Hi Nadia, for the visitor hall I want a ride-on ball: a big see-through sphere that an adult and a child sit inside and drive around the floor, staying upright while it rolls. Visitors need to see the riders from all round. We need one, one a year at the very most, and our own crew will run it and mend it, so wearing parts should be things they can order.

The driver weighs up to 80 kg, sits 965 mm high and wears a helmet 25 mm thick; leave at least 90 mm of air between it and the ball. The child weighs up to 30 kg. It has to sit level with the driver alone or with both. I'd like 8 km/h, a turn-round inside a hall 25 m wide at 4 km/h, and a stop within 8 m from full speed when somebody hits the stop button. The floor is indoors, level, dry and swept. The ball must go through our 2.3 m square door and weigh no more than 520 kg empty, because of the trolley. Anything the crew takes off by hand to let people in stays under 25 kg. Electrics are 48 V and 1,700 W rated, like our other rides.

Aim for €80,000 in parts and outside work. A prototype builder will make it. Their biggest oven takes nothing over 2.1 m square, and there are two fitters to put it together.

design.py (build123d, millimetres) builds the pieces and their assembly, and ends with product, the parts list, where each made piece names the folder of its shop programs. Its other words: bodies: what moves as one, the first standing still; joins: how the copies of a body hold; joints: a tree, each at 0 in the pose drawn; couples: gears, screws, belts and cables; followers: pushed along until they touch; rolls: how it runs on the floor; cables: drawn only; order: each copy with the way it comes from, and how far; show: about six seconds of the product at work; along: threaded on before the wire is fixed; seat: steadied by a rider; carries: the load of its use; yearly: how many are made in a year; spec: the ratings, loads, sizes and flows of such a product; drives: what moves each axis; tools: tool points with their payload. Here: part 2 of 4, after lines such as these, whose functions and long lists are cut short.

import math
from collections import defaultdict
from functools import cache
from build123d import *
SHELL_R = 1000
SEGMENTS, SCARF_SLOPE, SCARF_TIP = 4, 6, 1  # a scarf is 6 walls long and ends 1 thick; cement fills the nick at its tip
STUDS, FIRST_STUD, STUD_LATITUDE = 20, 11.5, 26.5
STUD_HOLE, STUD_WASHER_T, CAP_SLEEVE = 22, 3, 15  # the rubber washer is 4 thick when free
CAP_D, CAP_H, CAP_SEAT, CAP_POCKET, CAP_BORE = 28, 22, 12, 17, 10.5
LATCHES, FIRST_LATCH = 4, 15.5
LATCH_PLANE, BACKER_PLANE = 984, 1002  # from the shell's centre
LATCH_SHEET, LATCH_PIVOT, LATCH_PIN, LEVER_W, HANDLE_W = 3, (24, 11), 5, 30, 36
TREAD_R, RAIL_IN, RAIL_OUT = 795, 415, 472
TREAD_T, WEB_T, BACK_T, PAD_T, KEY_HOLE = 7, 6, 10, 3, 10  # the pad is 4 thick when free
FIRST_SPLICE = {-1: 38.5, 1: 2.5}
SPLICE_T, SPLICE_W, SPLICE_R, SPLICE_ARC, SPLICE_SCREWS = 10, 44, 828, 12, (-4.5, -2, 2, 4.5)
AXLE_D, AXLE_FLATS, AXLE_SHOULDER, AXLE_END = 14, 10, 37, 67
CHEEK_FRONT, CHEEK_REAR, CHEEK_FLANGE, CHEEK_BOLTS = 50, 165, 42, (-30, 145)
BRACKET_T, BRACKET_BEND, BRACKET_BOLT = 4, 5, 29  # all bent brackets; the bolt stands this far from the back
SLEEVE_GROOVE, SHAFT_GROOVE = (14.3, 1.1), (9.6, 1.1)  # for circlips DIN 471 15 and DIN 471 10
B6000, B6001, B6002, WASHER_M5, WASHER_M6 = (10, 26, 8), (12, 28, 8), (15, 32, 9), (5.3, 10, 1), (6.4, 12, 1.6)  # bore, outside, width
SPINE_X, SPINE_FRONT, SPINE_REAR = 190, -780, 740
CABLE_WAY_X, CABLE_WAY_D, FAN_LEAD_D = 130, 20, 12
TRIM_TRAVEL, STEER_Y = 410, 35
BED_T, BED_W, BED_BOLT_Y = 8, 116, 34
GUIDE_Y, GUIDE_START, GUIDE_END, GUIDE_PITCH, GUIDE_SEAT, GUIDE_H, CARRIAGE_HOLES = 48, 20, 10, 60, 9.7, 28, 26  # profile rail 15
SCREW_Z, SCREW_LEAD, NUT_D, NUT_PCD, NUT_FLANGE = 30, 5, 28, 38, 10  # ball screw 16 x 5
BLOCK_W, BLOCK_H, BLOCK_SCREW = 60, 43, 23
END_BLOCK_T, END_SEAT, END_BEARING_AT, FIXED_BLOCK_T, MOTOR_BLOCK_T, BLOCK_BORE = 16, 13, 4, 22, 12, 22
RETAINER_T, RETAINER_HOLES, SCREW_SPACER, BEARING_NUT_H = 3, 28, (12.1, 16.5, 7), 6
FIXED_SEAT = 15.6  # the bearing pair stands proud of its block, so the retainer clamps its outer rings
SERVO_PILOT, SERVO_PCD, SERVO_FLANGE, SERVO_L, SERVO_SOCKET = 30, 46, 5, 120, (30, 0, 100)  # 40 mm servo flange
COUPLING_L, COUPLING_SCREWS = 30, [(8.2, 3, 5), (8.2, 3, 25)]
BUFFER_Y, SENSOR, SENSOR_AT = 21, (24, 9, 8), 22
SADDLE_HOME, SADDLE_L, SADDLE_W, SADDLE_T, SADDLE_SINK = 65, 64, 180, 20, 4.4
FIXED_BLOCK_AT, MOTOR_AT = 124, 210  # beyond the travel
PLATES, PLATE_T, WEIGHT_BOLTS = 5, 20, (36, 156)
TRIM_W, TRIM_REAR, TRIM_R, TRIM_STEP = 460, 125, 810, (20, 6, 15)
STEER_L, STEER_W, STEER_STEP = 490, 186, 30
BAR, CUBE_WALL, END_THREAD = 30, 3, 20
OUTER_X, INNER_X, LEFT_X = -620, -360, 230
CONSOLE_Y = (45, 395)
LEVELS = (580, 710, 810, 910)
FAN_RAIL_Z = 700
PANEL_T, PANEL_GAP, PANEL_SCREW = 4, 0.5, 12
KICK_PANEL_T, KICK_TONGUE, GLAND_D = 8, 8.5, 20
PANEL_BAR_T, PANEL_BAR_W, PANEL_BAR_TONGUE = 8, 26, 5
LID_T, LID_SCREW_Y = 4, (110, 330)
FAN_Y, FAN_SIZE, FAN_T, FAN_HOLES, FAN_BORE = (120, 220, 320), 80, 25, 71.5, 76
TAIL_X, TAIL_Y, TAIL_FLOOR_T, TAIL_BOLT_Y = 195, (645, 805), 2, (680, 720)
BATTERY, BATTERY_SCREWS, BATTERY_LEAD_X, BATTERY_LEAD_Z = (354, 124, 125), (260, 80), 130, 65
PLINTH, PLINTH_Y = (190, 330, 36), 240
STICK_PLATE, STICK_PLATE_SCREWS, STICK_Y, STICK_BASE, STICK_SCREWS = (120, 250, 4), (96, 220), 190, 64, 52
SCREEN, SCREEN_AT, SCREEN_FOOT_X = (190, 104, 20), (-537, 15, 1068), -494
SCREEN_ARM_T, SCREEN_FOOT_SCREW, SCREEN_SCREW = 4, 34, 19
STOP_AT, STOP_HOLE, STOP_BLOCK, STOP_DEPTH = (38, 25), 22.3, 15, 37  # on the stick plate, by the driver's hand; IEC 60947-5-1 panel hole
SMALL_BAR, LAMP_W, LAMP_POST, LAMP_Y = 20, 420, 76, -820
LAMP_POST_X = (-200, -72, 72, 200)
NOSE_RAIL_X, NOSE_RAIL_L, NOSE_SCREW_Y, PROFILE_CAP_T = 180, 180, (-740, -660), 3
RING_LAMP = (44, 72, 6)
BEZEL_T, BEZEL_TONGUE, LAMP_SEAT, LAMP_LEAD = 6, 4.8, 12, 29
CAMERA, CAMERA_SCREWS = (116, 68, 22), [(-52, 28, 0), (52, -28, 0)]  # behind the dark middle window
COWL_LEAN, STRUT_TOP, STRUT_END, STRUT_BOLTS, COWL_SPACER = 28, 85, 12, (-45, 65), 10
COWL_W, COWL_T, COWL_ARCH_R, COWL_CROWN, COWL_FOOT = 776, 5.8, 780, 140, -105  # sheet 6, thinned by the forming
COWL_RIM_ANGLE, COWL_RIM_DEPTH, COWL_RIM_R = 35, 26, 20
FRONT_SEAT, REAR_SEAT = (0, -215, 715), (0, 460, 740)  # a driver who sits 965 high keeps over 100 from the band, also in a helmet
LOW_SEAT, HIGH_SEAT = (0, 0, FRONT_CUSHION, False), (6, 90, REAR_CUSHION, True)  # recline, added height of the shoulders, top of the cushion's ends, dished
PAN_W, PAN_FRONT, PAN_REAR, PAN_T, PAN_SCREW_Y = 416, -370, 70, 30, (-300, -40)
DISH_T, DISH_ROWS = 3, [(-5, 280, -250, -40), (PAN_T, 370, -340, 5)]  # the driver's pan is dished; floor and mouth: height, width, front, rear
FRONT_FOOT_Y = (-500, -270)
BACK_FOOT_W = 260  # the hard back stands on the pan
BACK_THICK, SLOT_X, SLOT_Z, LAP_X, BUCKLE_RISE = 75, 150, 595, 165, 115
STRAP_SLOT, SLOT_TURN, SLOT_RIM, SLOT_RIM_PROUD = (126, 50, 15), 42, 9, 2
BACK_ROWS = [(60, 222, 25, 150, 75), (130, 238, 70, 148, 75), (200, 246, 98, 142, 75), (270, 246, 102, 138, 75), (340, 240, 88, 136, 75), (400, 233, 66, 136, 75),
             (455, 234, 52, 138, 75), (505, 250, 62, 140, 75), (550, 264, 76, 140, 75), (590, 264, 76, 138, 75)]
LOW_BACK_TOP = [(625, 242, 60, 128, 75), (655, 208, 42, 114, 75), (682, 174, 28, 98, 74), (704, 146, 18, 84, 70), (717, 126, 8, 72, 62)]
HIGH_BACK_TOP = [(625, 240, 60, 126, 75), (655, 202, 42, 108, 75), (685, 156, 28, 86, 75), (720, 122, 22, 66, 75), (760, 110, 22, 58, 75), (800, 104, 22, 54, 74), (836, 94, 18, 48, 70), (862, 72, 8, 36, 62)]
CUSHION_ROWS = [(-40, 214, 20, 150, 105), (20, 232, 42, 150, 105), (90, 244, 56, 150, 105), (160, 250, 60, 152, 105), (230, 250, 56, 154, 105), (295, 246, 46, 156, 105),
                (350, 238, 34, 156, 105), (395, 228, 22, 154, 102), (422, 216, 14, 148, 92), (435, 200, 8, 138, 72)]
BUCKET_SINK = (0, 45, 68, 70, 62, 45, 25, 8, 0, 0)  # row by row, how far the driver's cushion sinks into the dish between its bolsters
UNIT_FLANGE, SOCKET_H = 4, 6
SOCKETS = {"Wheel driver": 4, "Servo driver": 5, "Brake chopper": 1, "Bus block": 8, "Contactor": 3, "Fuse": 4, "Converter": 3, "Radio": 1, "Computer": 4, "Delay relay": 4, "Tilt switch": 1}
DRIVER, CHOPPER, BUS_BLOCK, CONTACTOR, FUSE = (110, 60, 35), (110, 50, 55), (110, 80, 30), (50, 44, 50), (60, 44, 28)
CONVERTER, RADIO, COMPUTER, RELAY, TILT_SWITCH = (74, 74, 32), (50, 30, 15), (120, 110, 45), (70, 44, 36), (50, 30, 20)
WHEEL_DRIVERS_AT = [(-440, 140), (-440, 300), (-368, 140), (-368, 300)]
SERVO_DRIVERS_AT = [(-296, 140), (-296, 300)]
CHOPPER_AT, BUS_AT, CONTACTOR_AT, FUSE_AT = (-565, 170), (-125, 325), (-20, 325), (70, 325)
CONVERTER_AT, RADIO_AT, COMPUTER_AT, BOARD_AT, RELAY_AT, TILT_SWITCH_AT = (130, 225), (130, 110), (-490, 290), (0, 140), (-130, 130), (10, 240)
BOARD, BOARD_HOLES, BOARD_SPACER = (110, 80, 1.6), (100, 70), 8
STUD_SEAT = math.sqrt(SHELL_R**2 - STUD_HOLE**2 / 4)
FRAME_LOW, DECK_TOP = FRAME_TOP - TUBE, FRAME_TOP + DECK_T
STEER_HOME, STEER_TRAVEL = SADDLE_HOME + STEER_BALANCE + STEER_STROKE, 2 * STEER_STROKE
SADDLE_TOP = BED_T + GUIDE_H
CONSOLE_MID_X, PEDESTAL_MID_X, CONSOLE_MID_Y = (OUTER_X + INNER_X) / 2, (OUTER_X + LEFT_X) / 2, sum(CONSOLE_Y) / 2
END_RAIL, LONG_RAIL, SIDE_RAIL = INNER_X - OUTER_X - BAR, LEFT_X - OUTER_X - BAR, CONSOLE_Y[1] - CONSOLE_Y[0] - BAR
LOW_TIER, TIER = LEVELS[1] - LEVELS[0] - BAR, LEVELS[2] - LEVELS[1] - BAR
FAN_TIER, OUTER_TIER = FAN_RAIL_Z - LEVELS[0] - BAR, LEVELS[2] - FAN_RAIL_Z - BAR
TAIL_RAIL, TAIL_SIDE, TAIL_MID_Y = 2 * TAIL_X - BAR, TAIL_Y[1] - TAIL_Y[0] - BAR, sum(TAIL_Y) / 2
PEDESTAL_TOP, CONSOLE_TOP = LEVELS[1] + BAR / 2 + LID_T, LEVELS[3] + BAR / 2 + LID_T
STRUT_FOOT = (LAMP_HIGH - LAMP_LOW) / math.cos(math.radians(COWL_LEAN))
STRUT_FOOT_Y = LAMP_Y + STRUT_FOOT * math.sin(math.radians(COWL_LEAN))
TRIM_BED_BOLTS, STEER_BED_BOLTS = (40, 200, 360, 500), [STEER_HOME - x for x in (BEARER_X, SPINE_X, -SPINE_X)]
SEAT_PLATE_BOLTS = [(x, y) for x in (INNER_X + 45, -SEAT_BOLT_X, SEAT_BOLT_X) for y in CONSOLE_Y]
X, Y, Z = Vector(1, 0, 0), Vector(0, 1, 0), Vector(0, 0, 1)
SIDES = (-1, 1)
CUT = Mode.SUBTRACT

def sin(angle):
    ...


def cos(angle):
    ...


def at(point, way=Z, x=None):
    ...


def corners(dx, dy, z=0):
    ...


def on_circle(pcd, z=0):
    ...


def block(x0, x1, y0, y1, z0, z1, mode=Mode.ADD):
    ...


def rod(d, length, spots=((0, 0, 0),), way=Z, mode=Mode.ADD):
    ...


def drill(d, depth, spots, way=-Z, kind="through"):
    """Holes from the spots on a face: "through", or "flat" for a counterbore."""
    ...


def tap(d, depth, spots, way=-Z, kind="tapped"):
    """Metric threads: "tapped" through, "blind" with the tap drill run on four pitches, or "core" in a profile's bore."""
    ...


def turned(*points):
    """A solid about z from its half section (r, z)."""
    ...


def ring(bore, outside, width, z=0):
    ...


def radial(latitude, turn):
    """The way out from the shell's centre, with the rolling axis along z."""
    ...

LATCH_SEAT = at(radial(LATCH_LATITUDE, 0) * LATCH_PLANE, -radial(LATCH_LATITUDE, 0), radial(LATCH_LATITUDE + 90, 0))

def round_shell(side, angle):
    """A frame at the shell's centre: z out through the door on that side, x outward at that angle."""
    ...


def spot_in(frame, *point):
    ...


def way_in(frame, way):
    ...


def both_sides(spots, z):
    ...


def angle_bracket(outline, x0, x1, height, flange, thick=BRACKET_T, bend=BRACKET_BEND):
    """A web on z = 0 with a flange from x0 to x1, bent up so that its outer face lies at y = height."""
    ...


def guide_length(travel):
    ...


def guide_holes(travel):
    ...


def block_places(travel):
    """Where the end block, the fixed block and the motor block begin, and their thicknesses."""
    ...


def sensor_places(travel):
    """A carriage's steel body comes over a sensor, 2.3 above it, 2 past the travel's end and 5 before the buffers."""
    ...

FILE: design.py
def slide_bed(travel, bolts):
    with BuildPart() as bed:
        with BuildSketch():
            RectangleRounded(travel + MOTOR_AT, BED_W, 4, align=(Align.MIN, Align.CENTER))
        extrude(amount=BED_T)
        tap(4, BED_T, [(x, side * GUIDE_Y, BED_T) for x in guide_holes(travel) for side in SIDES])
        tap(5, BED_T, [(x + t / 2, side * BLOCK_SCREW, BED_T) for x, t in block_places(travel) for side in SIDES])
        tap(6, BED_T, [(x, side * BED_BOLT_Y, BED_T) for x in bolts for side in SIDES])
        tap(3, 6, [(x, BED_W / 2, BED_T / 2) for x in sensor_places(travel)], -Y, "blind")
    return bed.part


def make_trim_bed():
    return slide_bed(TRIM_TRAVEL, TRIM_BED_BOLTS)


def make_steer_bed():
    return slide_bed(STEER_TRAVEL, STEER_BED_BOLTS)


def guide_section(play):
    w, n = 7.5 + play, 5.5 + play
    with BuildSketch(Plane.YZ) as section:
        half = [(w, -play), (w, 6.8), (n, 8.7), (n, 10.2), (w, 12), (w, 15 + play)]
        Polygon(*half, *[(-y, z) for y, z in reversed(half)], align=None)
    return section.sketch


def guide_rail(travel):
    section = guide_section(0)
    with BuildPart() as rail:
        extrude(section, guide_length(travel))
        with Locations(*[(x - GUIDE_START, 0, 15) for x in guide_holes(travel)]):
            CounterBoreHole(4.5 / 2, 7.5 / 2, 15 - GUIDE_SEAT)
    return rail.part


def make_trim_guide():
    return guide_rail(TRIM_TRAVEL)


def make_steer_guide():
    return guide_rail(STEER_TRAVEL)


def make_carriage():
    section = guide_section(0.1)
    with BuildPart() as carriage:
        block(-19.7, 19.7, -17, 17, 4.3, GUIDE_H)
        block(-30.7, 30.7, -16.5, 16.5, 4.3, GUIDE_H - 1.2)  # end caps with wipers
        extrude(section, 31, both=True, mode=CUT)
        rod(4, 5, corners(CARRIAGE_HOLES, CARRIAGE_HOLES, GUIDE_H), -Z, CUT)
    return carriage.part


def screw_block(thick, bore):
    """Stands on the bed. The screw's axis is z, and y points away from the bed."""
    foot = BED_T - SCREW_Z
    with BuildPart() as part:
        block(-BLOCK_W / 2, BLOCK_W / 2, foot, foot + BLOCK_H, 0, thick)
        fillet(part.edges().filter_by(Axis.Z), 1)
        rod(bore, thick, mode=CUT)
        drill(5.5, BLOCK_H, [(side * BLOCK_SCREW, foot + BLOCK_H, thick / 2) for side in SIDES], -Y)
    return part.part


def lead_in(d, z):
    with Locations((0, 0, z)):
        Cone(d / 2 - 0.5, d / 2 + 0.5, 1, align=(Align.CENTER, Align.CENTER, Align.MAX), mode=CUT)


def make_end_block():
    with BuildPart() as part:
        add(screw_block(END_BLOCK_T, BLOCK_BORE))
        rod(B6000[1], END_SEAT, [(0, 0, END_BLOCK_T)], -Z, CUT)  # H7 seat, in which bearing 6000 floats as the bed grows with heat
        lead_in(B6000[1], END_BLOCK_T)
    return part.part


def make_fixed_block():
    with BuildPart() as part:
        add(screw_block(FIXED_BLOCK_T, BLOCK_BORE))
        rod(B6001[1], FIXED_SEAT, [(0, 0, FIXED_BLOCK_T)], -Z, CUT)  # H7 seat of the bearing pair
        lead_in(B6001[1], FIXED_BLOCK_T)
        tap(4, FIXED_BLOCK_T, corners(RETAINER_HOLES, RETAINER_HOLES, FIXED_BLOCK_T))
    return part.part


def make_motor_block():
    with BuildPart() as part:
        add(screw_block(MOTOR_BLOCK_T, SERVO_PILOT))
        lead_in(SERVO_PILOT, MOTOR_BLOCK_T)
        tap(4, MOTOR_BLOCK_T, on_circle(SERVO_PCD, MOTOR_BLOCK_T))
    return part.part


def make_bearing_retainer():
    with BuildPart() as plate:
        with BuildSketch():
            RectangleRounded(RETAINER_HOLES + 12, RETAINER_HOLES + 12, 4)
            Circle(BLOCK_BORE / 2 + 0.5, mode=CUT)
            with Locations(*corners(RETAINER_HOLES, RETAINER_HOLES)):
                Circle(4.5 / 2, mode=CUT)
        extrude(amount=RETAINER_T)
    return plate.part


def make_saddle():
    top = SADDLE_TOP - SCREW_Z
    with BuildPart() as saddle:
        with BuildSketch() as outline:
            with Locations((0, top)):
                Rectangle(SADDLE_W, SADDLE_T, align=(Align.CENTER, Align.MIN))
                Rectangle(40, top + 19, align=(Align.CENTER, Align.MAX))
            fillet(outline.vertices().filter_by(lambda v: abs(v.X) < 21 and abs(v.Y - top) < 1), 10.5)
            Circle(NUT_D / 2, mode=CUT)
        extrude(amount=SADDLE_L)
        lead_in(NUT_D, SADDLE_L)
        tap(5, 12, on_circle(NUT_PCD, SADDLE_L), kind="blind")
        screws = [(side * GUIDE_Y + x, top + SADDLE_T, SADDLE_L / 2 + z) for side in SIDES for x, z, _ in corners(CARRIAGE_HOLES, CARRIAGE_HOLES)]
        drill(4.5, SADDLE_T, screws, -Y)
        drill(8, SADDLE_SINK, screws, -Y, "flat")
        drill(9, SADDLE_T, [(x, top + SADDLE_T, SADDLE_L / 2 + z) for z, x, _ in corners(*WEIGHT_BOLTS)], -Y)
    return saddle.part


def screw_shoulder(travel):
    return travel + FIXED_BLOCK_AT + FIXED_BLOCK_T - FIXED_SEAT


def ball_screw(travel):
    """z = 0 at the shoulder that seats on the fixed bearings; the thread lies below it."""
    thread = screw_shoulder(travel) - (END_BEARING_AT + B6000[2])
    with BuildPart() as screw:
        rod(16, thread, way=-Z)
        chamfer(screw.edges().filter_by(GeomType.CIRCLE), 0.8)
        rod(B6001[0], 36)
        rod(B6000[0], thread + 11 + 51, [(0, 0, -thread - 11)])
        chamfer([screw.edges().sort_by(Axis.Z)[k] for k in (0, -1)], 0.5)
        add(ring(SHAFT_GROOVE[0], 16, SHAFT_GROOVE[1], -thread - B6000[2] - SHAFT_GROOVE[1]), mode=CUT)
    return screw.part


def make_trim_screw():
    return ball_screw(TRIM_TRAVEL)


def make_steer_screw():
    return ball_screw(STEER_TRAVEL)


def make_ball_nut():
    with BuildPart() as nut:
        rod(48, NUT_FLANGE)
        block(-24, 24, -20, 20, 0, NUT_FLANGE, Mode.INTERSECT)
        rod(NUT_D - 0.02, 40, way=-Z)
        chamfer(nut.edges().sort_by(Axis.Z)[0], 0.8)
        Hole(8.1)
        rod(5.5, NUT_FLANGE, on_circle(NUT_PCD), mode=CUT)
    return nut.part


def make_screw_spacer():
    return ring(*SCREW_SPACER)


def make_coupling():
    with BuildPart() as coupling:
        add(turned((5, 0), (12.5, 0), (12.5, 10), (10.5, 10), (10.5, 20), (12.5, 20), (12.5, COUPLING_L), (4, COUPLING_L), (4, COUPLING_L / 2), (5, COUPLING_L / 2)))
        for x, y, z in COUPLING_SCREWS:  # each hub is slit, with a screw across the slit
            block(0, 13, -0.5, 0.5, z - 7, z + 7, CUT)
            rod(5.8, 12, [(x, y, z)], Y, CUT)
            rod(3.3, y, [(x, 0, z)], Y, CUT)
            rod(3, 12, [(x, 0, z)], -Y, CUT)
    return coupling.part


def make_servo():
    with BuildPart() as servo:
        with BuildSketch():
            RectangleRounded(40, 40, 2)
        extrude(amount=SERVO_L)
        with Locations(*corners(40, 40, SERVO_FLANGE)):  # room for the screws
            Box(16, 16, SERVO_L, align=(Align.CENTER, Align.CENTER, Align.MIN), mode=CUT)
        rod(SERVO_PILOT - 0.02, 2.5, way=-Z)
        rod(4.5, SERVO_FLANGE, on_circle(SERVO_PCD), mode=CUT)
        rod(8.1, 22.6, [(0, 0, -2.5)], mode=CUT)
        rod(16, 11, [SERVO_SOCKET], -X)
    return servo.part


def make_servo_shaft():
    with BuildPart() as shaft:
        rod(8, 45, [(0, 0, -25)])
        chamfer(shaft.edges().sort_by(Axis.Z)[0], 0.5)
    return shaft.part


def make_buffer():
    return turned((0, 0), (5, 0), (4, 10), (0, 10))


def make_limit_sensor():
    with BuildPart() as sensor:
        block(-SENSOR[0] / 2, SENSOR[0] / 2, -3, SENSOR[1] - 3, 0, SENSOR[2])
        rod(3.4, SENSOR[2], mode=CUT)
    return sensor.part


def weight_holes(k, spots):
    """The bolts pass the upper plates and screw into the lowest."""
    if k < PLATES - 1:
        drill(9, PLATE_T, spots)
    else:
        tap(8, PLATE_T, spots)


def trim_plate(k):
    """Its nose follows the shell, so each plate is smaller than the one above."""
    with BuildPart() as plate:
        with BuildSketch() as outline:
            with Locations((0, -SPINE_FRONT - SADDLE_HOME)):
                Circle(TRIM_R - TRIM_STEP[2] * k)
            with Locations((0, TRIM_REAR - TRIM_STEP[1] * k)):
                Rectangle(TRIM_W - TRIM_STEP[0] * k, TRIM_R, align=(Align.CENTER, Align.MAX), mode=Mode.INTERSECT)
            fillet(outline.vertices(), 3)
        extrude(amount=PLATE_T)
        weight_holes(k, corners(*reversed(WEIGHT_BOLTS), PLATE_T))
    return plate.part


def steer_plate(k):
    with BuildPart() as plate:
        with BuildSketch():
            RectangleRounded(STEER_L - STEER_STEP * k, STEER_W, 3)
        extrude(amount=PLATE_T)
        weight_holes(k, corners(*WEIGHT_BOLTS, PLATE_T))
    return plate.part


def make_trim_plate_1():
    return trim_plate(0)


def make_trim_plate_2():
    return trim_plate(1)


def make_trim_plate_3():
    return trim_plate(2)


def make_trim_plate_4():
    return trim_plate(3)


def make_trim_plate_5():
    return trim_plate(4)


def make_steer_plate_1():
    return steer_plate(0)


def make_steer_plate_2():
    return steer_plate(1)


def make_steer_plate_3():
    return steer_plate(2)


def make_steer_plate_4():
    return steer_plate(3)


def make_steer_plate_5():
    return steer_plate(4)


# ---------------------------------------------------------------- slotted profile, console and tail

# size: half a slot from its mouth to its floor, core bore, thread
SLOTS = {BAR: ([(4.1, 15), (4.1, 12.8), (8.25, 12.8), (8.25, 10), (4.4, 6)], 6.8, 8),  # profile 30, slot 8
         SMALL_BAR: ([(3.1, 10), (3.1, 8.2), (5.5, 8.2), (5.5, 7.2), (2.2, 3.9)], 4.2, 5)}  # profile 20, slot 6


def slotted_section(size):
    half, core, _ = SLOTS[size]
    with BuildSketch() as section:
        RectangleRounded(size, size, 1.5)
        with PolarLocations(0, 4):
            Polygon(*reversed(half), *[(-x, y) for x, y in half], align=None, mode=CUT)
        Circle(core / 2, mode=CUT)
    return section.sketch


def slotted_bar(size, length, ends=2, across_x=(), across_y=()):
    """Along z from 0, with that many ends tapped, and clearance holes across it."""
    section, thread = slotted_section(size), SLOTS[size][2]
    with BuildPart() as bar:
        extrude(section, length)
        for z, way in ((0, Z), (length, -Z))[:ends]:
            tap(thread, END_THREAD, [(0, 0, z)], way, "core")
        for way, places in ((X, across_x), (Y, across_y)):
            for z in places:
                drill(thread + 0.5, size, [Z * z - way * size / 2], way)
    return bar.part


def make_floor_rail():
    return slotted_bar(BAR, LONG_RAIL)


def make_pedestal_rail():
    return slotted_bar(BAR, LONG_RAIL, across_x=[END_RAIL + BAR / 2])


def make_side_rail():
    return slotted_bar(BAR, SIDE_RAIL)


def make_end_rail():
    return slotted_bar(BAR, END_RAIL)


def make_tall_post():
    foot = LEVELS[0] + BAR / 2
    return slotted_bar(BAR, LOW_TIER + BAR + TIER, across_x=[LEVELS[1] - foot], across_y=[FAN_RAIL_Z - foot])


def make_pedestal_post():
    return slotted_bar(BAR, LOW_TIER)


def make_short_post():
    return slotted_bar(BAR, TIER)


def make_tie_post():
    with BuildPart() as post:
        add(slotted_bar(BAR, TIER, ends=0))
        drill(8.5, TIER, [(0, 0, TIER)])
    return post.part


def make_tail_rail():
    return slotted_bar(BAR, TAIL_RAIL)


def make_tail_side_rail():
    return slotted_bar(BAR, TAIL_SIDE)


def make_cube():
    """Bars meet its +x, +y and +z faces."""
    with BuildPart() as cube:
        Box(BAR, BAR, BAR)
        for way in (X, Y, Z):
            rod(8.5, BAR, [way * -BAR / 2], way, CUT)
        for way, d in ((X, 14.6), (Y, 15), (Z, 15.4)):
            rod(d, BAR - CUBE_WALL, [way * -BAR / 2], way, CUT)
    return cube.part


def make_slot_nut():
    """z = 0 at the bar's face; the slot runs along x."""
    with BuildPart() as nut:
        with BuildSketch(Plane.YZ):
            half = [(4.6, -8.2), (7.8, -4.8), (7.8, -2.2)]
            Polygon(*half, *[(-y, z) for y, z in reversed(half)], align=None)
        extrude(amount=10, both=True)
        Hole(4)
    return nut.part


def panel_pitch(height):
    return (TIER if height < FAN_TIER else FAN_TIER) - 2 * PANEL_SCREW


def panel_bars(width, height):
    """A bar behind each end of a panel; the long one also has one at the top and one at the bottom."""
    edges = [(0, width), (180, width)] + [(90, height), (270, height)] * (width == LONG_RAIL)
    return [Rot(0, 0, turn) * Pos(across / 2 - PANEL_SCREW, 0, 0) for turn, across in edges]


def panel_screws(width, height, z=0):
    return [spot_in(bar, 0, side * panel_pitch(height) / 2, z) for bar in panel_bars(width, height) for side in SIDES]


def panel(width, height, *holes):
    """Fills an opening of that size. holes: (d, spots)."""
    with BuildPart() as part:
        with BuildSketch():
            RectangleRounded(width - 2 * PANEL_GAP, height - 2 * PANEL_GAP, 2)
            for d, spots in ((4.5, panel_screws(width, height)), *holes):
                with Locations(*spots):
                    Circle(d / 2, mode=CUT)
        extrude(amount=PANEL_T)
    return part.part


def make_end_panel():
    return panel(END_RAIL, TIER)


def make_side_panel():
    return panel(SIDE_RAIL, TIER)


def make_outer_panel():
    return panel(SIDE_RAIL, OUTER_TIER)


def make_front_panel():
    return panel(LONG_RAIL, LOW_TIER, (16, [(INNER_X - PEDESTAL_MID_X, LOW_TIER / 2)]))  # notched for the head of the inner post's screw


def make_rear_panel():
    """Lies in the slots of the four bars round it, and is notched for the head of the inner post's screw."""
    with BuildPart() as part:
        with BuildSketch():
            Rectangle(LONG_RAIL + 2 * KICK_TONGUE, LOW_TIER - 2 * PANEL_GAP)
            Rectangle(LONG_RAIL - 2 * PANEL_GAP, LOW_TIER + 2 * KICK_TONGUE)
            with Locations((PEDESTAL_MID_X - INNER_X, LOW_TIER / 2 + KICK_TONGUE)):
                RectangleRounded(18, 2 * (KICK_TONGUE + 7), 2, mode=CUT)
        extrude(amount=KICK_PANEL_T)
        tap(GLAND_D, KICK_PANEL_T, [(PEDESTAL_MID_X - BATTERY_LEAD_X, 0, KICK_PANEL_T)])  # EN 60423 entry for the battery lead's gland
    return part.part


def make_cable_gland():
    with BuildPart() as gland:
        add(turned((0, -8), (GLAND_D / 2, -8), (GLAND_D / 2, 0), (12, 0), (12, 21), (7.5, 27), (0, 27)))
        for z, high in ((0, 6.5), (7.5, 10)):
            with BuildSketch(Plane.XY.offset(z)):
                RegularPolygon(25 / 2, 6, major_radius=False)
            extrude(amount=high)
        Hole(5.2)
    return gland.part


def make_vent_panel():
    return panel(SIDE_RAIL, LOW_TIER, (10, [(20 * i, 20 * j) for i in range(-6, 7) for j in (-1, 0, 1)]))  # the fans' air leaves here


FAN_LEAD_Y = [(a + b) / 2 for a, b in zip(FAN_Y, FAN_Y[1:])]


def make_fan_panel():
    fans = [Vector(CONSOLE_MID_Y - y, 0) for y in FAN_Y]
    with BuildPart() as part:
        add(panel(SIDE_RAIL, FAN_TIER, (FAN_BORE, fans), (FAN_LEAD_D, [(CONSOLE_MID_Y - y, 0) for y in FAN_LEAD_Y])))
        tap(4, PANEL_T, [fan + spot for fan in fans for spot in corners(FAN_HOLES, FAN_HOLES, PANEL_T)])
    return part.part


def make_tail_panel():
    return panel(TAIL_RAIL, TIER)


def make_tail_side_panel():
    return panel(TAIL_SIDE, TIER)


def panel_bar(height):
    """Its tongue, toward +x, lies in a post's slot."""
    with BuildPart() as bar:
        with BuildSketch():
            with Locations((PANEL_SCREW + PANEL_BAR_TONGUE - PANEL_BAR_W / 2, 0)):
                RectangleRounded(PANEL_BAR_W, height - 2 * PANEL_GAP, 2)
        extrude(amount=PANEL_BAR_T)
        tap(4, PANEL_BAR_T, [(0, side * panel_pitch(height) / 2, PANEL_BAR_T) for side in SIDES])
    return bar.part


def make_short_panel_bar():
    return panel_bar(TIER)


def make_long_panel_bar():
    return panel_bar(FAN_TIER)


def flat_plate(x0, x1, y0, y1, thick, *holes):
    with BuildPart() as plate:
        with BuildSketch():
            with Locations((x0, y0)):
                RectangleRounded(x1 - x0, y1 - y0, 3, align=Align.MIN)
            for d, spots in holes:
                with Locations(*spots):
                    Circle(d / 2, mode=CUT)
        extrude(amount=thick)
    return plate.part


def make_seat_plate():
    return flat_plate(INNER_X + BAR / 2 + 1, LEFT_X + BAR / 2, CONSOLE_Y[0] - BAR / 2, CONSOLE_Y[1] + BAR / 2, LID_T, (9, SEAT_PLATE_BOLTS))


STICK_LEAD_Y, SCREEN_LEAD = STICK_Y - 60, (OUTER_X + 30, CONSOLE_Y[0] + 30)


def make_console_lid():
    with BuildPart() as lid:
        add(flat_plate(OUTER_X - BAR / 2, INNER_X + BAR / 2, CONSOLE_Y[0] - BAR / 2, CONSOLE_Y[1] + BAR / 2, LID_T,
                       (9, [(x, y) for x in (OUTER_X, INNER_X) for y in LID_SCREW_Y]), (CABLE_WAY_D, [(CONSOLE_MID_X, STICK_LEAD_Y), SCREEN_LEAD])))
        tap(4, LID_T, [Vector(CONSOLE_MID_X, PLINTH_Y) + spot for spot in corners(*STICK_PLATE_SCREWS, LID_T)] + unit_screws(COMPUTER, Pos(*COMPUTER_AT, LID_T)))
    return lid.part


def make_tail_floor():
    return flat_plate(-TAIL_X - BAR / 2, TAIL_X + BAR / 2, TAIL_Y[0] - BAR / 2, TAIL_Y[1] + BAR / 2, TAIL_FLOOR_T,
                      (9, both_sides([(TAIL_X, y) for y in (*TAIL_BOLT_Y, TAIL_Y[1])], 0)), (6.6, [(x, TAIL_MID_Y + y) for x, y, _ in corners(*BATTERY_SCREWS)]))

def make_plinth():
    width, length, height = PLINTH
    with BuildPart() as plinth:
        with BuildSketch():
            RectangleRounded(width, length, 60)
        extrude(amount=height)
        fillet(plinth.edges().group_by(Axis.Z)[-1], 8)
        with BuildSketch():
            RectangleRounded(width - 10, length - 10, 55)
        extrude(amount=height - 4, mode=CUT)
        rod(14, height - 2, corners(*STICK_PLATE_SCREWS))
        rod(4.5, height, corners(*STICK_PLATE_SCREWS), mode=CUT)
        block(-34, 34, STICK_Y - PLINTH_Y - 34, STICK_Y - PLINTH_Y + 34, 0, height, CUT)
        rod(STOP_HOLE + 10, height, [STOP_AT], mode=CUT)  # room for the stop button's nut
    return plinth.part


def make_stick_plate():
    with BuildPart() as plate:
        with BuildSketch():
            RectangleRounded(*STICK_PLATE[:2], 15)
            with Locations(*corners(*STICK_PLATE_SCREWS)):
                Circle(4.5 / 2, mode=CUT)
            with Locations(STOP_AT):
                Circle(STOP_HOLE / 2, mode=CUT)
            with Locations((0, STICK_Y - PLINTH_Y)):
                Circle(25.5, mode=CUT)
                with Locations(*corners(STICK_SCREWS, STICK_SCREWS)):
                    Circle(4.5 / 2, mode=CUT)
        extrude(amount=STICK_PLATE[2])
    return plate.part


STICK_PIVOT, GRIP_FOOT = 8, 48


def make_joystick_base():
    with BuildPart() as base:
        Box(STICK_BASE, STICK_BASE, 30, align=(Align.CENTER, Align.CENTER, Align.MAX))
        add(turned((0, 0), (25, 0), (25, 8), (19, 15), (0, 15)))
        with Locations((0, 0, STICK_PIVOT)):
            Sphere(16.05, mode=CUT)
        rod(4, 9, corners(STICK_SCREWS, STICK_SCREWS), -Z, CUT)
    return base.part


def make_joystick_stem():
    with BuildPart() as stem:
        with Locations((0, 0, STICK_PIVOT)):
            Sphere(16)
        rod(14, GRIP_FOOT - STICK_PIVOT, [(0, 0, STICK_PIVOT)])
        rod(10, 15, [(0, 0, GRIP_FOOT)])
    return stem.part


def make_joystick_grip():
    with BuildPart() as grip:
        for z, y, wide, long in ((8, 4, 17, 22), (35, 2, 18, 24), (65, -4, 17, 22), (95, -12, 20, 25), (118, -18, 29, 34), (136, -22, 28, 32), (145, -24, 18, 20)):
            with BuildSketch(Plane((0, y, GRIP_FOOT + z))):
                Ellipse(wide, long)
        loft()
        add(turned((0, GRIP_FOOT), (16, GRIP_FOOT), (42, GRIP_FOOT + 8), (42, GRIP_FOOT + 12), (0, GRIP_FOOT + 12)))  # hand rest
        block(-6, 6, -48, -25, GRIP_FOOT + 78, GRIP_FOOT + 104)  # trigger
        rod(12, 16, [(x, -2, GRIP_FOOT + 125) for x in (-12, 12)], Vector(0, cos(30), sin(30)))  # thumb buttons
        rod(10, 17, [(0, 0, GRIP_FOOT)], mode=CUT)
    return grip.part


def make_screen():
    with BuildPart() as screen:
        with BuildSketch():
            RectangleRounded(*SCREEN[:2], 8)
        extrude(amount=SCREEN[2])
        chamfer(screen.edges().group_by(Axis.Z)[0], 4)
        block(-78, 78, -44, 44, SCREEN[2] - 1, SCREEN[2], CUT)
        rod(4, 8, [(side * SCREEN_SCREW, 0, 0) for side in SIDES], mode=CUT)
    return screen.part


def make_screen_glass():
    with BuildPart() as glass:
        block(-78, 78, -44, 44, SCREEN[2] - 1, SCREEN[2])
    return glass.part


SCREEN_FOOT = Vector(SCREEN_FOOT_X, CONSOLE_Y[0] - BAR / 2, LEVELS[3])


def make_screen_arm():
    head = Vector(SCREEN_AT) - SCREEN_FOOT
    low, high = Vector(-15, -34, 45), head - Y * 26
    with BuildPart() as arm:
        block(-46, 46, -SCREEN_ARM_T, 0, -20, 14)
        block(-20, 16, -44, -SCREEN_ARM_T, -14, 22)
        rod(14, 25, [low], -Z)
        with Locations(low, high):
            Sphere(17)
        rod(22, (high - low).length, [low], high - low)
        rod(10, 30, [(low + high) / 2], X)  # clamp knob
        rod(26, 10, [(low + high) / 2 + X * 22], X)
        rod(14, 24, [high], Y)
        rod(52, SCREEN_ARM_T, [head], -Y)
        rod(9, SCREEN_ARM_T, [(side * SCREEN_FOOT_SCREW, 0, 0) for side in SIDES], -Y, CUT)
        rod(4.5, SCREEN_ARM_T, [head + X * side * SCREEN_SCREW for side in SIDES], -Y, CUT)
    return arm.part


def make_stop_button():
    with BuildPart() as body:
        rod(29.5, 11)
        rod(22, 20, way=-Z)
        block(-STOP_BLOCK / 2, STOP_BLOCK / 2, -STOP_BLOCK / 2, STOP_BLOCK / 2, -STOP_DEPTH, -20)  # contact block
        rod(14.1, 16, [(0, 0, -5)], mode=CUT)
    return body.part


def make_stop_head():
    with BuildPart() as head:
        rod(40, 19, [(0, 0, 20)])
        fillet(head.edges().sort_by(Axis.Z)[-1], 9)
        rod(14, 20)
    return head.part


def make_stop_nut():
    return ring(22, 29, 6)


def make_fan_frame():
    with BuildPart() as frame:
        with BuildSketch():
            RectangleRounded(FAN_SIZE, FAN_SIZE, 4)
            Circle(FAN_BORE / 2, mode=CUT)
            with Locations(*corners(FAN_HOLES, FAN_HOLES)):
                Circle(4.3 / 2, mode=CUT)
        extrude(amount=FAN_T)
        with BuildSketch(Plane.XY.offset(FAN_T)):  # motor struts and finger guard
            Circle(29)
            Circle(27, mode=CUT)
            Circle(17.5)
            Rectangle(FAN_SIZE - 1, 4)
            Rectangle(4, FAN_SIZE - 1)
        extrude(amount=-3)
    return frame.part


def make_fan_rotor():
    with BuildPart() as rotor:
        rod(35, FAN_T - 4, [(0, 0, 1)])
        with Locations(*[Rot(0, 0, 360 / 7 * k) * Pos(25, 0, 11) * Rot(45, 0, 0) for k in range(7)]):
            Box(22, 22, 1.2)
    return rotor.part


# ---------------------------------------------------------------- nose


def make_lamp_top_bar():
    length = LAMP_W - 2 * SMALL_BAR
    return slotted_bar(SMALL_BAR, length, across_x=[length / 2 + x for x in LAMP_POST_X[1:3]])


def make_lamp_bottom_bar():
    return slotted_bar(SMALL_BAR, LAMP_W, 0, [LAMP_W / 2 + x for x in LAMP_POST_X], [LAMP_W / 2 + side * NOSE_RAIL_X for side in SIDES])


def make_lamp_post():
    return slotted_bar(SMALL_BAR, LAMP_POST)


def make_lamp_end_post():
    return slotted_bar(SMALL_BAR, LAMP_POST + SMALL_BAR, 1, [LAMP_POST + SMALL_BAR / 2])


def make_nose_rail():
    start = LAMP_Y + SMALL_BAR / 2
    return slotted_bar(SMALL_BAR, NOSE_RAIL_L, 2, [y - start for y in NOSE_SCREW_Y], [STRUT_FOOT_Y - start])


def make_profile_cap():
    with BuildPart() as cap:
        with BuildSketch():
            RectangleRounded(SMALL_BAR, SMALL_BAR, 1.5)
        extrude(amount=PROFILE_CAP_T)
        chamfer(cap.edges().group_by(Axis.Z)[-1], 1)
        Hole(5.3 / 2)
    return cap.part


def make_cowl_strut():
    pivot = STRUT_FOOT + STRUT_END
    return slotted_bar(SMALL_BAR, round(pivot + STRUT_TOP), 0, [pivot - STRUT_FOOT, pivot], [pivot + v for v in STRUT_BOLTS])


def cowl_body(inset, depth):
    """What lies behind the cowl's face (inset 0) or its back, down to depth: flat, with an arched rim that falls away."""
    crease = COWL_ARCH_R - inset * math.tan(math.radians(COWL_RIM_ANGLE / 2))
    with BuildPart() as body:
        with BuildSketch(Plane((0, COWL_CROWN - COWL_ARCH_R, 0), x_dir=X, z_dir=-Y)) as section:
            Polygon((0, -depth), (crease + (depth - inset) / math.tan(math.radians(COWL_RIM_ANGLE)), -depth), (crease, -inset), (0, -inset), align=None)
            fillet(section.vertices().group_by(Axis.Y)[-1].sort_by(Axis.X)[-1], COWL_RIM_R - inset)
        revolve(axis=Axis((0, COWL_CROWN - COWL_ARCH_R, 0), Z), revolution_arc=180)
    return body.part


STRUT_X = (LAMP_W + SMALL_BAR) / 2


def make_cowl():
    with BuildPart() as cowl:
        add(cowl_body(0, COWL_RIM_DEPTH))
        add(cowl_body(COWL_T, COWL_RIM_DEPTH + 1), mode=CUT)
        block(-COWL_W / 2, COWL_W / 2, COWL_FOOT, COWL_ARCH_R, -COWL_RIM_DEPTH, 1, Mode.INTERSECT)
        drill(5.5, COWL_T, both_sides([(STRUT_X, v) for v in STRUT_BOLTS], 0))
    return cowl.part


def octagon(width, height, cut, z):
    with BuildSketch(Plane.XY.offset(z)) as shape:
        Rectangle(width, height)
        chamfer(shape.vertices(), cut)
    return shape.sketch


def bezel_plate(bay):
    """Lies in the slots of the four bars round a bay of the lamp frame."""
    Box(bay - SMALL_BAR + 2 * BEZEL_TONGUE, LAMP_POST + 2 * BEZEL_TONGUE, BEZEL_T)


def make_lamp_bezel():
    boss = octagon(90, LAMP_POST - 1, 22, 0)
    with BuildPart() as bezel:
        bezel_plate(LAMP_POST_X[3] - LAMP_POST_X[2])
        extrude(boss, LAMP_SEAT)
        block(-51, 51, -11, 11, 0, LAMP_SEAT - 3)  # ears
        rod(RING_LAMP[0] - 0.4, LAMP_SEAT + 3)  # centres the ring lamp
        rod(RING_LAMP[0] - 6, LAMP_SEAT + 3, mode=CUT)
        rod(7, 30, [(0, -LAMP_LEAD, -10)], mode=CUT)  # its lead
    return bezel.part


def make_ring_lamp():
    with BuildPart() as lamp:
        add(ring(*RING_LAMP))
        fillet(lamp.edges().group_by(Axis.Z)[-1].filter_by(GeomType.CIRCLE), 3)
    return lamp.part


def make_camera_bezel():
    window = octagon(108, 68, 28, -BEZEL_T)
    with BuildPart() as bezel:
        bezel_plate(LAMP_POST_X[2] - LAMP_POST_X[1])
        extrude(window, 2 * BEZEL_T, mode=CUT)
        with Locations(*CAMERA_SCREWS):
            Hole(3.4 / 2)
    return bezel.part


def make_camera():
    face = octagon(107, 67, 28, 0)
    with BuildPart() as camera:
        Box(*CAMERA, align=(Align.CENTER, Align.CENTER, Align.MAX))
        extrude(face, 4)
        rod(14, 2, [(x, 0, 4) for x in (-28, 0, 28)])  # lenses
        rod(3, 8, CAMERA_SCREWS, -Z, CUT)
    return camera.part


# ---------------------------------------------------------------- seats


def seat_bracket(hand, seat, floor, feet):
    """A side mount: x along the cart from the seat's origin, y down from the seat's screws. A tall one is tapered and pierced, a low one is a plain angle."""
    height = seat[2] + PAN_T / 2 - floor
    tall, front, rear = height > 100, PAN_SCREW_Y[0] - 20, PAN_SCREW_Y[1] + 28
    x0, x1 = feet[0] - seat[1] - 15, feet[1] - seat[1] + 15 if tall else rear
    outline = [(x0, height - 34), (front, -15), (rear, -15), (x1, height - 34)] if tall else [(x0, -15), (x1, -15)]
    with BuildPart() as bracket:
        add(angle_bracket([(hand * x, y) for x, y in outline], hand * x0, hand * x1, height, CHEEK_FLANGE))
        if tall:
            rod(height - 85, BRACKET_T, [(hand * (sum(PAN_SCREW_Y) / 2 + x), (height - 25) / 2, 0) for x in (-55, 55)], mode=CUT)
        drill(9, BRACKET_T, [(hand * y, 0, 0) for y in PAN_SCREW_Y], Z)
        drill(9, BRACKET_T, [(hand * (y - seat[1]), height, BRACKET_BOLT) for y in feet], -Y)
    return bracket.part


def make_front_right_seat_bracket():
    return seat_bracket(-1, FRONT_SEAT, DECK_TOP, FRONT_FOOT_Y)


def make_front_left_seat_bracket():
    return seat_bracket(1, FRONT_SEAT, DECK_TOP, FRONT_FOOT_Y)


def make_rear_right_seat_bracket():
    return seat_bracket(-1, REAR_SEAT, PEDESTAL_TOP, CONSOLE_Y)


def make_rear_left_seat_bracket():
    return seat_bracket(1, REAR_SEAT, PEDESTAL_TOP, CONSOLE_Y)


WEBBING, WEBBING_T, LAP_Y, LAP_ANCHOR_Y = 50, 3, -22, 15
PAN_THREADS = [(Vector(side * PAN_W / 2, y, PAN_T / 2), X * -side) for side in SIDES for y in PAN_SCREW_Y]
ANCHORS = [(Vector(side * LAP_X, LAP_ANCHOR_Y, 0), Z) for side in SIDES] + [(Vector(0, PAN_REAR, PAN_T / 2), -Y)]


def lap_slots(height):
    for side in SIDES:
        block(side * (LAP_X - 45), side * (LAP_X + 28), LAP_Y - 3, LAP_Y + WEBBING_T + 3, -1, height, CUT)


def dish(wall=0):
    """The hollow in the driver's pan, or with a wall, its outside."""
    with BuildPart() as hollow:
        for z, width, front, rear in DISH_ROWS:
            with BuildSketch(Plane((0, (front + rear) / 2, z - wall))):
                RectangleRounded(width + 2 * wall, rear - front + 2 * wall, 30 + wall)
        loft(ruled=True)
    return hollow.part


def seat_pan(dished):
    with BuildPart() as pan:
        block(-PAN_W / 2, PAN_W / 2, PAN_FRONT, PAN_REAR, 0, PAN_T)
        fillet(pan.edges().filter_by(Axis.Z), 30)
        if dished:
            add(dish(DISH_T))
            add(dish(), mode=CUT)
        else:
            block(-110, 110, PAN_FRONT + 30, PAN_REAR - 30, 0, PAN_T - 3, CUT)
        lap_slots(PAN_T + 1)
        for spot, way in PAN_THREADS + ANCHORS:
            rod(8, 20, [spot], way, CUT)
    return pan.part


def make_front_seat_pan():
    return seat_pan(False)


def make_rear_seat_pan():
    return seat_pan(True)


def padding(rows, plane_at):
    """Upholstery lofted through sections with a flat middle between two bolsters; y points into the foam."""
    with BuildPart() as foam:
        for place, w, bolster, flat, thick in rows:
            half = [(0.45 * flat, 0), (0.85 * flat, 0), (flat + 0.12 * (w - flat), -0.16 * bolster), (flat + 0.45 * (w - flat), -0.7 * bolster), (flat + 0.76 * (w - flat), -bolster),
                    (w, 0.25 * thick - 0.85 * bolster), (0.96 * w, 0.55 * thick - 0.3 * bolster), (0.8 * w, 0.88 * thick), (0.42 * w, thick)]
            with BuildSketch(plane_at(place, thick)):
                with BuildLine():
                    Spline((0, 0), *half, (0, thick), *[(-x, y) for x, y in reversed(half)], periodic=True)
                make_face()
        loft()
    return foam.part


def back_plane(recline):
    """Where the backrest's hard shell meets its foam."""
    return Plane((0, BACK_THICK - 25, 0), x_dir=X, z_dir=(0, cos(recline), -sin(recline)))


def strap_slots(taller, rim):
    """The two slots for the shoulder straps, wider all round by rim."""
    length, width, corner = STRAP_SLOT
    with BuildPart() as slots:
        with BuildSketch(Plane.XZ):
            for side in SIDES:
                with Locations((side * SLOT_X, SLOT_Z + taller)):
                    RectangleRounded(length + 2 * rim, width + 2 * rim, corner + rim, rotation=-side * SLOT_TURN)
        extrude(amount=300, both=True)
    return slots.part


@cache
def backrest(recline, taller):
    lean, foot, waist = math.tan(math.radians(recline)), BACK_ROWS[0][0], BACK_ROWS[5][0]
    rows = [(z + taller * min(1, (z - foot) / (waist - foot)), *section) for z, *section in BACK_ROWS + (HIGH_BACK_TOP if taller else LOW_BACK_TOP)]
    return padding(rows, lambda z, _: Plane((0, z * lean, z)))


@cache
def upholstery(recline, taller, cushion, dished):
    lean = math.tan(math.radians(recline))
    sinks = {row[0]: sink * dished for row, sink in zip(CUSHION_ROWS, BUCKET_SINK)}
    rows = [(y, w, bolster + sinks[y], flat, thick) for y, w, bolster, flat, thick in CUSHION_ROWS]
    with BuildPart() as below:
        block(-SHELL_R, SHELL_R, -SHELL_R, SHELL_R, -SHELL_R, PAN_T)
        if dished:
            add(dish(), mode=CUT)
    with BuildPart() as seat:
        add(backrest(recline, taller))
        add(strap_slots(taller, SLOT_RIM), mode=CUT)
        split(bisect_by=back_plane(recline), keep=Keep.BOTTOM)
        add(padding(rows, lambda y, thick: Plane((0, -y, cushion - sinks[y] - (CUSHION_ROWS[0][4] - thick) / 2), x_dir=-X, z_dir=-Y)))
        add(below.part, mode=CUT)
        lap_slots(cushion + BUCKLE_RISE)
        for z in (505, 575, 615, 655):  # seams across the backrest
            rod(7, 140, [(-70, (z + taller) * lean - 1, z + taller)], X, CUT)
        if dished:  # seams across the cushion
            for y in (160, 295):
                block(-130, 130, -y - 2, -y + 2, cushion - sinks[y] - 8, cushion, CUT)
        else:
            rod(7, 260, [(-130, y, cushion + 1) for y in (-160, -300)], X, CUT)
    return seat.part


def back_shell(recline, taller, *_):
    """The hard shell, with the two rims that line the strap slots through the foam."""
    with BuildPart() as rims:
        with Locations((0, -SLOT_RIM_PROUD, 0)):
            add(backrest(recline, taller))
        add(strap_slots(taller, SLOT_RIM), mode=Mode.INTERSECT)
    with BuildPart() as shell:
        add(backrest(recline, taller))
        block(-BACK_FOOT_W / 2, BACK_FOOT_W / 2, 0, PAN_REAR - 2, PAN_T, BACK_ROWS[0][0] + 10)
        split(bisect_by=back_plane(recline))
        add(rims.part)
        add(strap_slots(taller, 0), mode=CUT)
    return shell.part


def seat_pad(seat, keep):
    """Cushion and backrest part at the crease between their bolsters."""
    with BuildPart() as pad:
        add(upholstery(*seat))
        split(bisect_by=Plane((0, -10, seat[2]), z_dir=(0, sin(45), cos(45))), keep=keep)
    return pad.part


def make_front_seat_cushion():
    return seat_pad(LOW_SEAT, Keep.BOTTOM)


def make_rear_seat_cushion():
    return seat_pad(HIGH_SEAT, Keep.BOTTOM)


def make_front_backrest():
    return seat_pad(LOW_SEAT, Keep.TOP)


def make_rear_backrest():
    return seat_pad(HIGH_SEAT, Keep.TOP)


def make_front_seat_back():
    return back_shell(*LOW_SEAT)


def make_rear_seat_back():
    return back_shell(*HIGH_SEAT)


def strap(a, b, width, thick=WEBBING_T):
    """Webbing between two points, cut level at both ends."""
    with BuildPart() as webbing:
        for point in (a, b):
            with BuildSketch(Plane(point)):
                Rectangle(width, thick, align=(Align.CENTER, Align.MIN))
        loft(ruled=True)
    return webbing.part


def harness(recline, taller, cushion, _):
    lean, slot_z = math.tan(math.radians(recline)), SLOT_Z + taller
    buckle = Vector(0, LAP_Y, cushion + BUCKLE_RISE)
    front, rear = slot_z * lean - 46, slot_z * lean + BACK_THICK + 6
    yoke = Vector(0, 60 * lean + BACK_THICK + 6, 55)
    with BuildPart() as belts:
        rod(66, 16, [buckle + Y * 5], -Y)
        rod(30, 24, [buckle], -Y)
        for side in SIDES:
            low, high = buckle + X * side * 8, Vector(side * SLOT_X, front, slot_z)
            add(strap(low, high, 66))
            add(strap(*[low + (high - low) * share - Y * 8 for share in (0.35, 0.9)], 78, 12))  # shoulder pad
            block(side * SLOT_X - 33, side * SLOT_X + 33, front, rear + WEBBING_T, slot_z, slot_z + WEBBING_T)
            add(strap(yoke, (side * SLOT_X, rear, slot_z), 66))
            with BuildSketch(Plane.XZ.offset(-LAP_Y)):
                lap = [(10, buckle.Z + 22), (0, buckle.Z - 24), (LAP_X - WEBBING / 2, cushion - 10), (LAP_X - WEBBING / 2, 0), (LAP_X + WEBBING / 2, 0), (LAP_X + WEBBING / 2, cushion + 14)]
                Polygon(*[(side * x, z) for x, z in lap], align=None)
            extrude(amount=WEBBING_T, dir=Y)
            block(side * LAP_X - WEBBING / 2, side * LAP_X + WEBBING / 2, LAP_Y, LAP_ANCHOR_Y + 16, -WEBBING_T, 0)
        add(strap((0, PAN_REAR, PAN_T), yoke, 66))
        block(-33, 33, PAN_REAR, PAN_REAR + WEBBING_T, 0, PAN_T)
        for spot, way in ANCHORS:
            rod(9, WEBBING_T, [spot], -way, CUT)
    return belts.part


def make_front_harness():
    return harness(*LOW_SEAT)


def make_rear_harness():
    return harness(*HIGH_SEAT)


# ---------------------------------------------------------------- electrics

DECK_UNITS = [*[("Wheel driver", DRIVER, at(spot, Z, Y)) for spot in WHEEL_DRIVERS_AT], *[("Servo driver", DRIVER, at(spot, Z, Y)) for spot in SERVO_DRIVERS_AT],
              ("Brake chopper", CHOPPER, at(CHOPPER_AT, Z, Y)), ("Bus block", BUS_BLOCK, Pos(BUS_AT)), ("Contactor", CONTACTOR, Pos(CONTACTOR_AT)),
              ("Fuse", FUSE, Pos(FUSE_AT)), ("Converter", CONVERTER, Pos(CONVERTER_AT)), ("Radio", RADIO, Pos(RADIO_AT)),
              ("Delay relay", RELAY, Pos(RELAY_AT)), ("Tilt switch", TILT_SWITCH, Pos(TILT_SWITCH_AT))]
COMPUTER_FRAME = at((*COMPUTER_AT, CONSOLE_TOP - LID_T), -Z, X)


def unit_screws(size, frame):
    return [spot_in(frame, side * (size[0] / 2 + 6), 0, 0) for side in SIDES]


def socket_x(size, count, k):
    return size[0] * ((k + 0.5) / count - 0.5)


def boxed_unit(size, sockets, fins=False):
    """A case with a flange at each end and a row of sockets on top."""
    length, width, height = size
    with BuildPart() as unit:
        block(-length / 2, length / 2, -width / 2, width / 2, 0, height)
        block(-length / 2 - 11, length / 2 + 11, -width / 2 + 3, width / 2 - 3, 0, UNIT_FLANGE)
        rod(4.5, UNIT_FLANGE, unit_screws(size, Pos()), mode=CUT)
        with Locations(*[(socket_x(size, sockets, k), 0, height + SOCKET_H / 2) for k in range(sockets)]):
            Box(min(length / sockets - 1, 20), 14, SOCKET_H)
        if fins:
            with Locations(*[(0, side * width / 2, z) for side in SIDES for z in range(10, height - 4, 6)]):
                Box(length, 12, 3, mode=CUT)
    return unit.part


def make_wheel_driver():
    return boxed_unit(DRIVER, SOCKETS["Wheel driver"], True)


def make_servo_driver():
    return boxed_unit(DRIVER, SOCKETS["Servo driver"], True)


def make_brake_chopper():
    return boxed_unit(CHOPPER, SOCKETS["Brake chopper"], True)


def make_bus_block():
    return boxed_unit(BUS_BLOCK, SOCKETS["Bus block"])


def make_contactor():
    return boxed_unit(CONTACTOR, SOCKETS["Contactor"])


def make_fuse():
    return boxed_unit(FUSE, SOCKETS["Fuse"])


def make_converter():
    return boxed_unit(CONVERTER, SOCKETS["Converter"], True)


def make_radio():
    return boxed_unit(RADIO, SOCKETS["Radio"])


def make_delay_relay():
    return boxed_unit(RELAY, SOCKETS["Delay relay"])


def make_tilt_switch():
    return boxed_unit(TILT_SWITCH, SOCKETS["Tilt switch"])


def make_computer():
    return boxed_unit(COMPUTER, SOCKETS["Computer"], True)


def make_battery():
    length, width, height = BATTERY
    with BuildPart() as pack:
        block(-length / 2, length / 2, -width / 2, width / 2, 0, height)
        fillet(pack.edges().filter_by(Axis.Z), 6)
        with BuildSketch(Plane.XZ.offset(-30)):  # handle
            with Locations((0, height)):
                RectangleRounded(100, 90, 14)
                RectangleRounded(84, 74, 7, mode=CUT)
        extrude(amount=6, both=True)
        rod(36, 8, [(-110, -10, height)])  # isolator
        block(-130, -90, -14, -6, height + 8, height + 22)
        rod(24, 8, [(110, -10, height)])  # charging socket
        block(BATTERY_LEAD_X - 18, BATTERY_LEAD_X + 18, -width / 2 - 2, -width / 2, BATTERY_LEAD_Z - 8, BATTERY_LEAD_Z + 8)  # outlet
        rod(6, 12, corners(*BATTERY_SCREWS), mode=CUT)
    return pack.part


def make_control_board():
    with BuildPart() as board:
        with BuildSketch():
            Rectangle(*BOARD[:2])
            with Locations(*corners(*BOARD_HOLES)):
                Circle(3.2 / 2, mode=CUT)
        extrude(amount=BOARD[2])
    return board.part


def make_board_spacer():
    return ring(3.2, 6, BOARD_SPACER)


def make_cowl_spacer():
    return ring(5.3, 10, COWL_SPACER)


def make_strut_spacer():
    return ring(5.3, 10, SMALL_BAR)


# ---------------------------------------------------------------- fasteners

# Every screw without a lock nut has a nylon locking patch (DIN 267-28): liquid threadlocker would craze the acrylic.
# The studs go to 20 N m, metal to metal: each cap's sleeve sets the squeeze of its rubber washer and of the rail's pad to a quarter, about 0.4 kN on the acrylic.
# The latches' lock nuts are run down until they seat, and turned on by a sixth of a turn.
# Each bail's nuts are set until it just meets its hook with seam and lever shut, and then one turn on: it pulls about 300 N.
# thread: head diameter, head height, key
HEADS = {"ISO4762": {3: (5.5, 3, 2.5), 4: (7, 4, 3), 5: (8.5, 5, 4), 6: (10, 6, 5), 8: (13, 8, 6), 10: (16, 10, 8)},
         "ISO7380": {3: (5.7, 1.65, 2), 4: (7.6, 2.2, 2.5), 5: (9.5, 2.75, 3), 6: (10.5, 3.3, 4), 8: (14, 4.4, 5)}}


def make_screw(standard, d, length):
    head, high, key = HEADS[standard][d]
    with BuildPart() as screw:
        if standard == "ISO4762":
            rod(head, high)
        else:
            add(turned((0, 0), (head / 2, 0), (head / 2, 0.15 * high), (0.45 * head, 0.4 * high), (0.2 * head, high), (0, high)))
        rod(d, length, way=-Z)
        with BuildSketch(Plane.XY.offset(high)):
            RegularPolygon(key / 2, 6, major_radius=False)
        extrude(amount=-0.55 * high, mode=CUT)
    return screw.part


def hex_nut(d, flats, height):
    with BuildPart() as nut:
        with BuildSketch():
            RegularPolygon(flats / 2, 6, major_radius=False)
            Circle(d / 2, mode=CUT)
        extrude(amount=height)
    return nut.part


def make_axle_nut():
    return hex_nut(AXLE_D, 21, 17)


def make_bearing_nut():
    return hex_nut(12, 18, BEARING_NUT_H)


def make_lock_nut_m8():
    return hex_nut(8, 13, 9.2)


def make_lock_nut_m6():
    return hex_nut(6, 10, 7)


def make_lock_nut_m5():
    return hex_nut(5, 8, 6.2)


def make_lock_nut_m4():
    return hex_nut(4, 7, 5)


def make_washer_m5():
    return ring(*WASHER_M5)


def make_rubber_washer():
    return ring(*WASHER_M5)


def make_washer_m6():
    return ring(*WASHER_M6)


# ---------------------------------------------------------------- where the copies stand, in the order of assembly

PLACES = defaultdict(list)
FASTENERS, BODIES = {}, {"cart": [], "shell": []}
JOINS, JOINTS, COUPLES, FOLLOWERS, DRIVES = [], [], [], [], []
STAND = Rot(0, 0, 90)  # it stands with its nose to +x
CENTRE, ON_DECK, CART = Pos(0, 0, SHELL_R), Pos(0, 0, DECK_TOP), Pos()
HAND, END = {-1: "right", 1: "left"}, {-1: "front", 1: "rear"}
CAP, BUTTON = "ISO4762", "ISO7380"


def xyz(vector):
    return [round(value, 4) for value in Vector(vector)]


def world(vector):
    return xyz(spot_in(STAND, Vector(vector)))


def put(name, *places):
    """Adds copies of a piece and gives their names."""
    first = len(PLACES[name]) + 1
    PLACES[name] += places
    return [f"{name}-{first + k}" for k in range(len(places))]


def step(names, way, travel):
    return [{"put": names, "from": world(way), "travel": round(travel)}]


def fit(name, places, way=Z, travel=40):
    """Adds copies and gives the steps that bring each in from that way of its own frame."""
    by_way = defaultdict(list)
    for place in places:
        by_way[tuple(xyz(way_in(place, way)))] += put(name, place)
    return [one for direction, names in by_way.items() for one in step(names, direction, travel)]


def screws(standard, d, length, frame, spots, way=Z, *then):
    """Screws whose heads bear at the spots and point that way. then: the rest of their way out of the shell."""
    name = f"{'Cap' if standard == CAP else 'Button'} screw M{d}x{length}"
    FASTENERS[name] = {"bought": f"{standard} M{d}x{length}"}
    places = [frame * at(spot, way) for spot in spots]
    if not then:
        return fit(name, places, Z, length + 2)
    return [{"put": put(name, *places), "path": [world(way_in(frame, way) * (length + 2)), *map(world, then)]}]


def group(name, steps, *path):
    """Built aside, then brought in; the path leads from its place outward."""
    return [{"group": name, "steps": steps}, {"put": ["@" + name], "path": [world(move) for move in path]}]


def copies(steps):
    return [name for one in steps for name in (copies(one["steps"]) if "steps" in one else one["put"]) if name[0] != "@"]


def join(kind, these, those):
    """Each of these to the one other copy, or pair by pair."""
    JOINS.extend([a, b, kind] for a, b in zip(these, those * len(these)))


def joint(name, kind, on, names, frame, way=Z, **more):
    BODIES[name] = names
    JOINTS.append({"name": name, "type": kind, "on": on, "moves": name, "at": world(frame.position), "axis": world(way_in(frame, way)), **more})


def build_band():
    """The scarfs are cast with polymerising cement, and the ring is annealed at 80 C and polished. Spacer bars hold the rails to gauge and their treads flush while the studs are tightened."""
    steps = fit("Band segment", [CENTRE * Rot(FIRST_STUD + 360 / SEGMENTS * k, 0, 0) for k in range(SEGMENTS)], Z + Y, 400)
    segments = copies(steps)
    join("glue", segments, segments[1:] + segments[:1])
    for side in SIDES:
        splices = [FIRST_SPLICE[side] + 360 / SEGMENTS * k for k in range(SEGMENTS)]
        for k, angle in enumerate(splices):
            frame = CENTRE * round_shell(side, angle + 180 / SEGMENTS)
            rail, pad = fit("Rail segment", [frame]), fit("Rail pad", [frame], X, 300)
            join("glue", copies(pad), copies(rail))
            steps += group(f"{HAND[side]} rail {k + 1}", rail + pad, X * -side * 70, way_in(frame, -X) * 450, X * side * 600)
        for k in range(STUDS):
            out = radial(STUD_LATITUDE, 0)
            stud = CENTRE * round_shell(side, FIRST_STUD + 360 / STUDS * k) * at(out * STUD_SEAT, out)
            steps += fit("Stud bush", [stud]) + fit("Stud washer", [stud]) + fit("Stud cap", [stud * Pos(0, 0, STUD_WASHER_T)]) + screws(CAP, 10, 40, stud, [Z * (STUD_WASHER_T + CAP_SEAT)])
        for angle in splices:
            frame = CENTRE * round_shell(side, angle) * Pos(0, 0, RAIL_OUT)
            steps += fit("Splice plate", [frame], -X, 100) + screws(BUTTON, 8, 16, frame, [radial(0, turn) * SPLICE_R - Z * WEB_T for turn in SPLICE_SCREWS], -Z, X * -side * 60, way_in(frame, -X) * 400, X * side * 400)
    BODIES["shell"] += copies(steps)
    JOINTS.append({"name": "shell", "type": "hinge", "on": "cart", "moves": "shell", "at": world(CENTRE.position), "axis": world(X)})
    return steps


def latch_seats(side):
    return [CENTRE * round_shell(side, FIRST_LATCH + 360 / LATCHES * k) * LATCH_SEAT for k in range(LATCHES)]


def latch_bolts(name, seat, spots, *way_out):
    steps = screws(BUTTON, 4, 30, seat, [(x, y, LATCH_SHEET) for x, y in spots], Z, *way_out) + fit(f"{name} backer", [seat], -Z)
    return steps + fit("Lock nut M4", [seat * at((x, y, LATCH_PLANE - BACKER_PLANE), -Z) for x, y in spots])
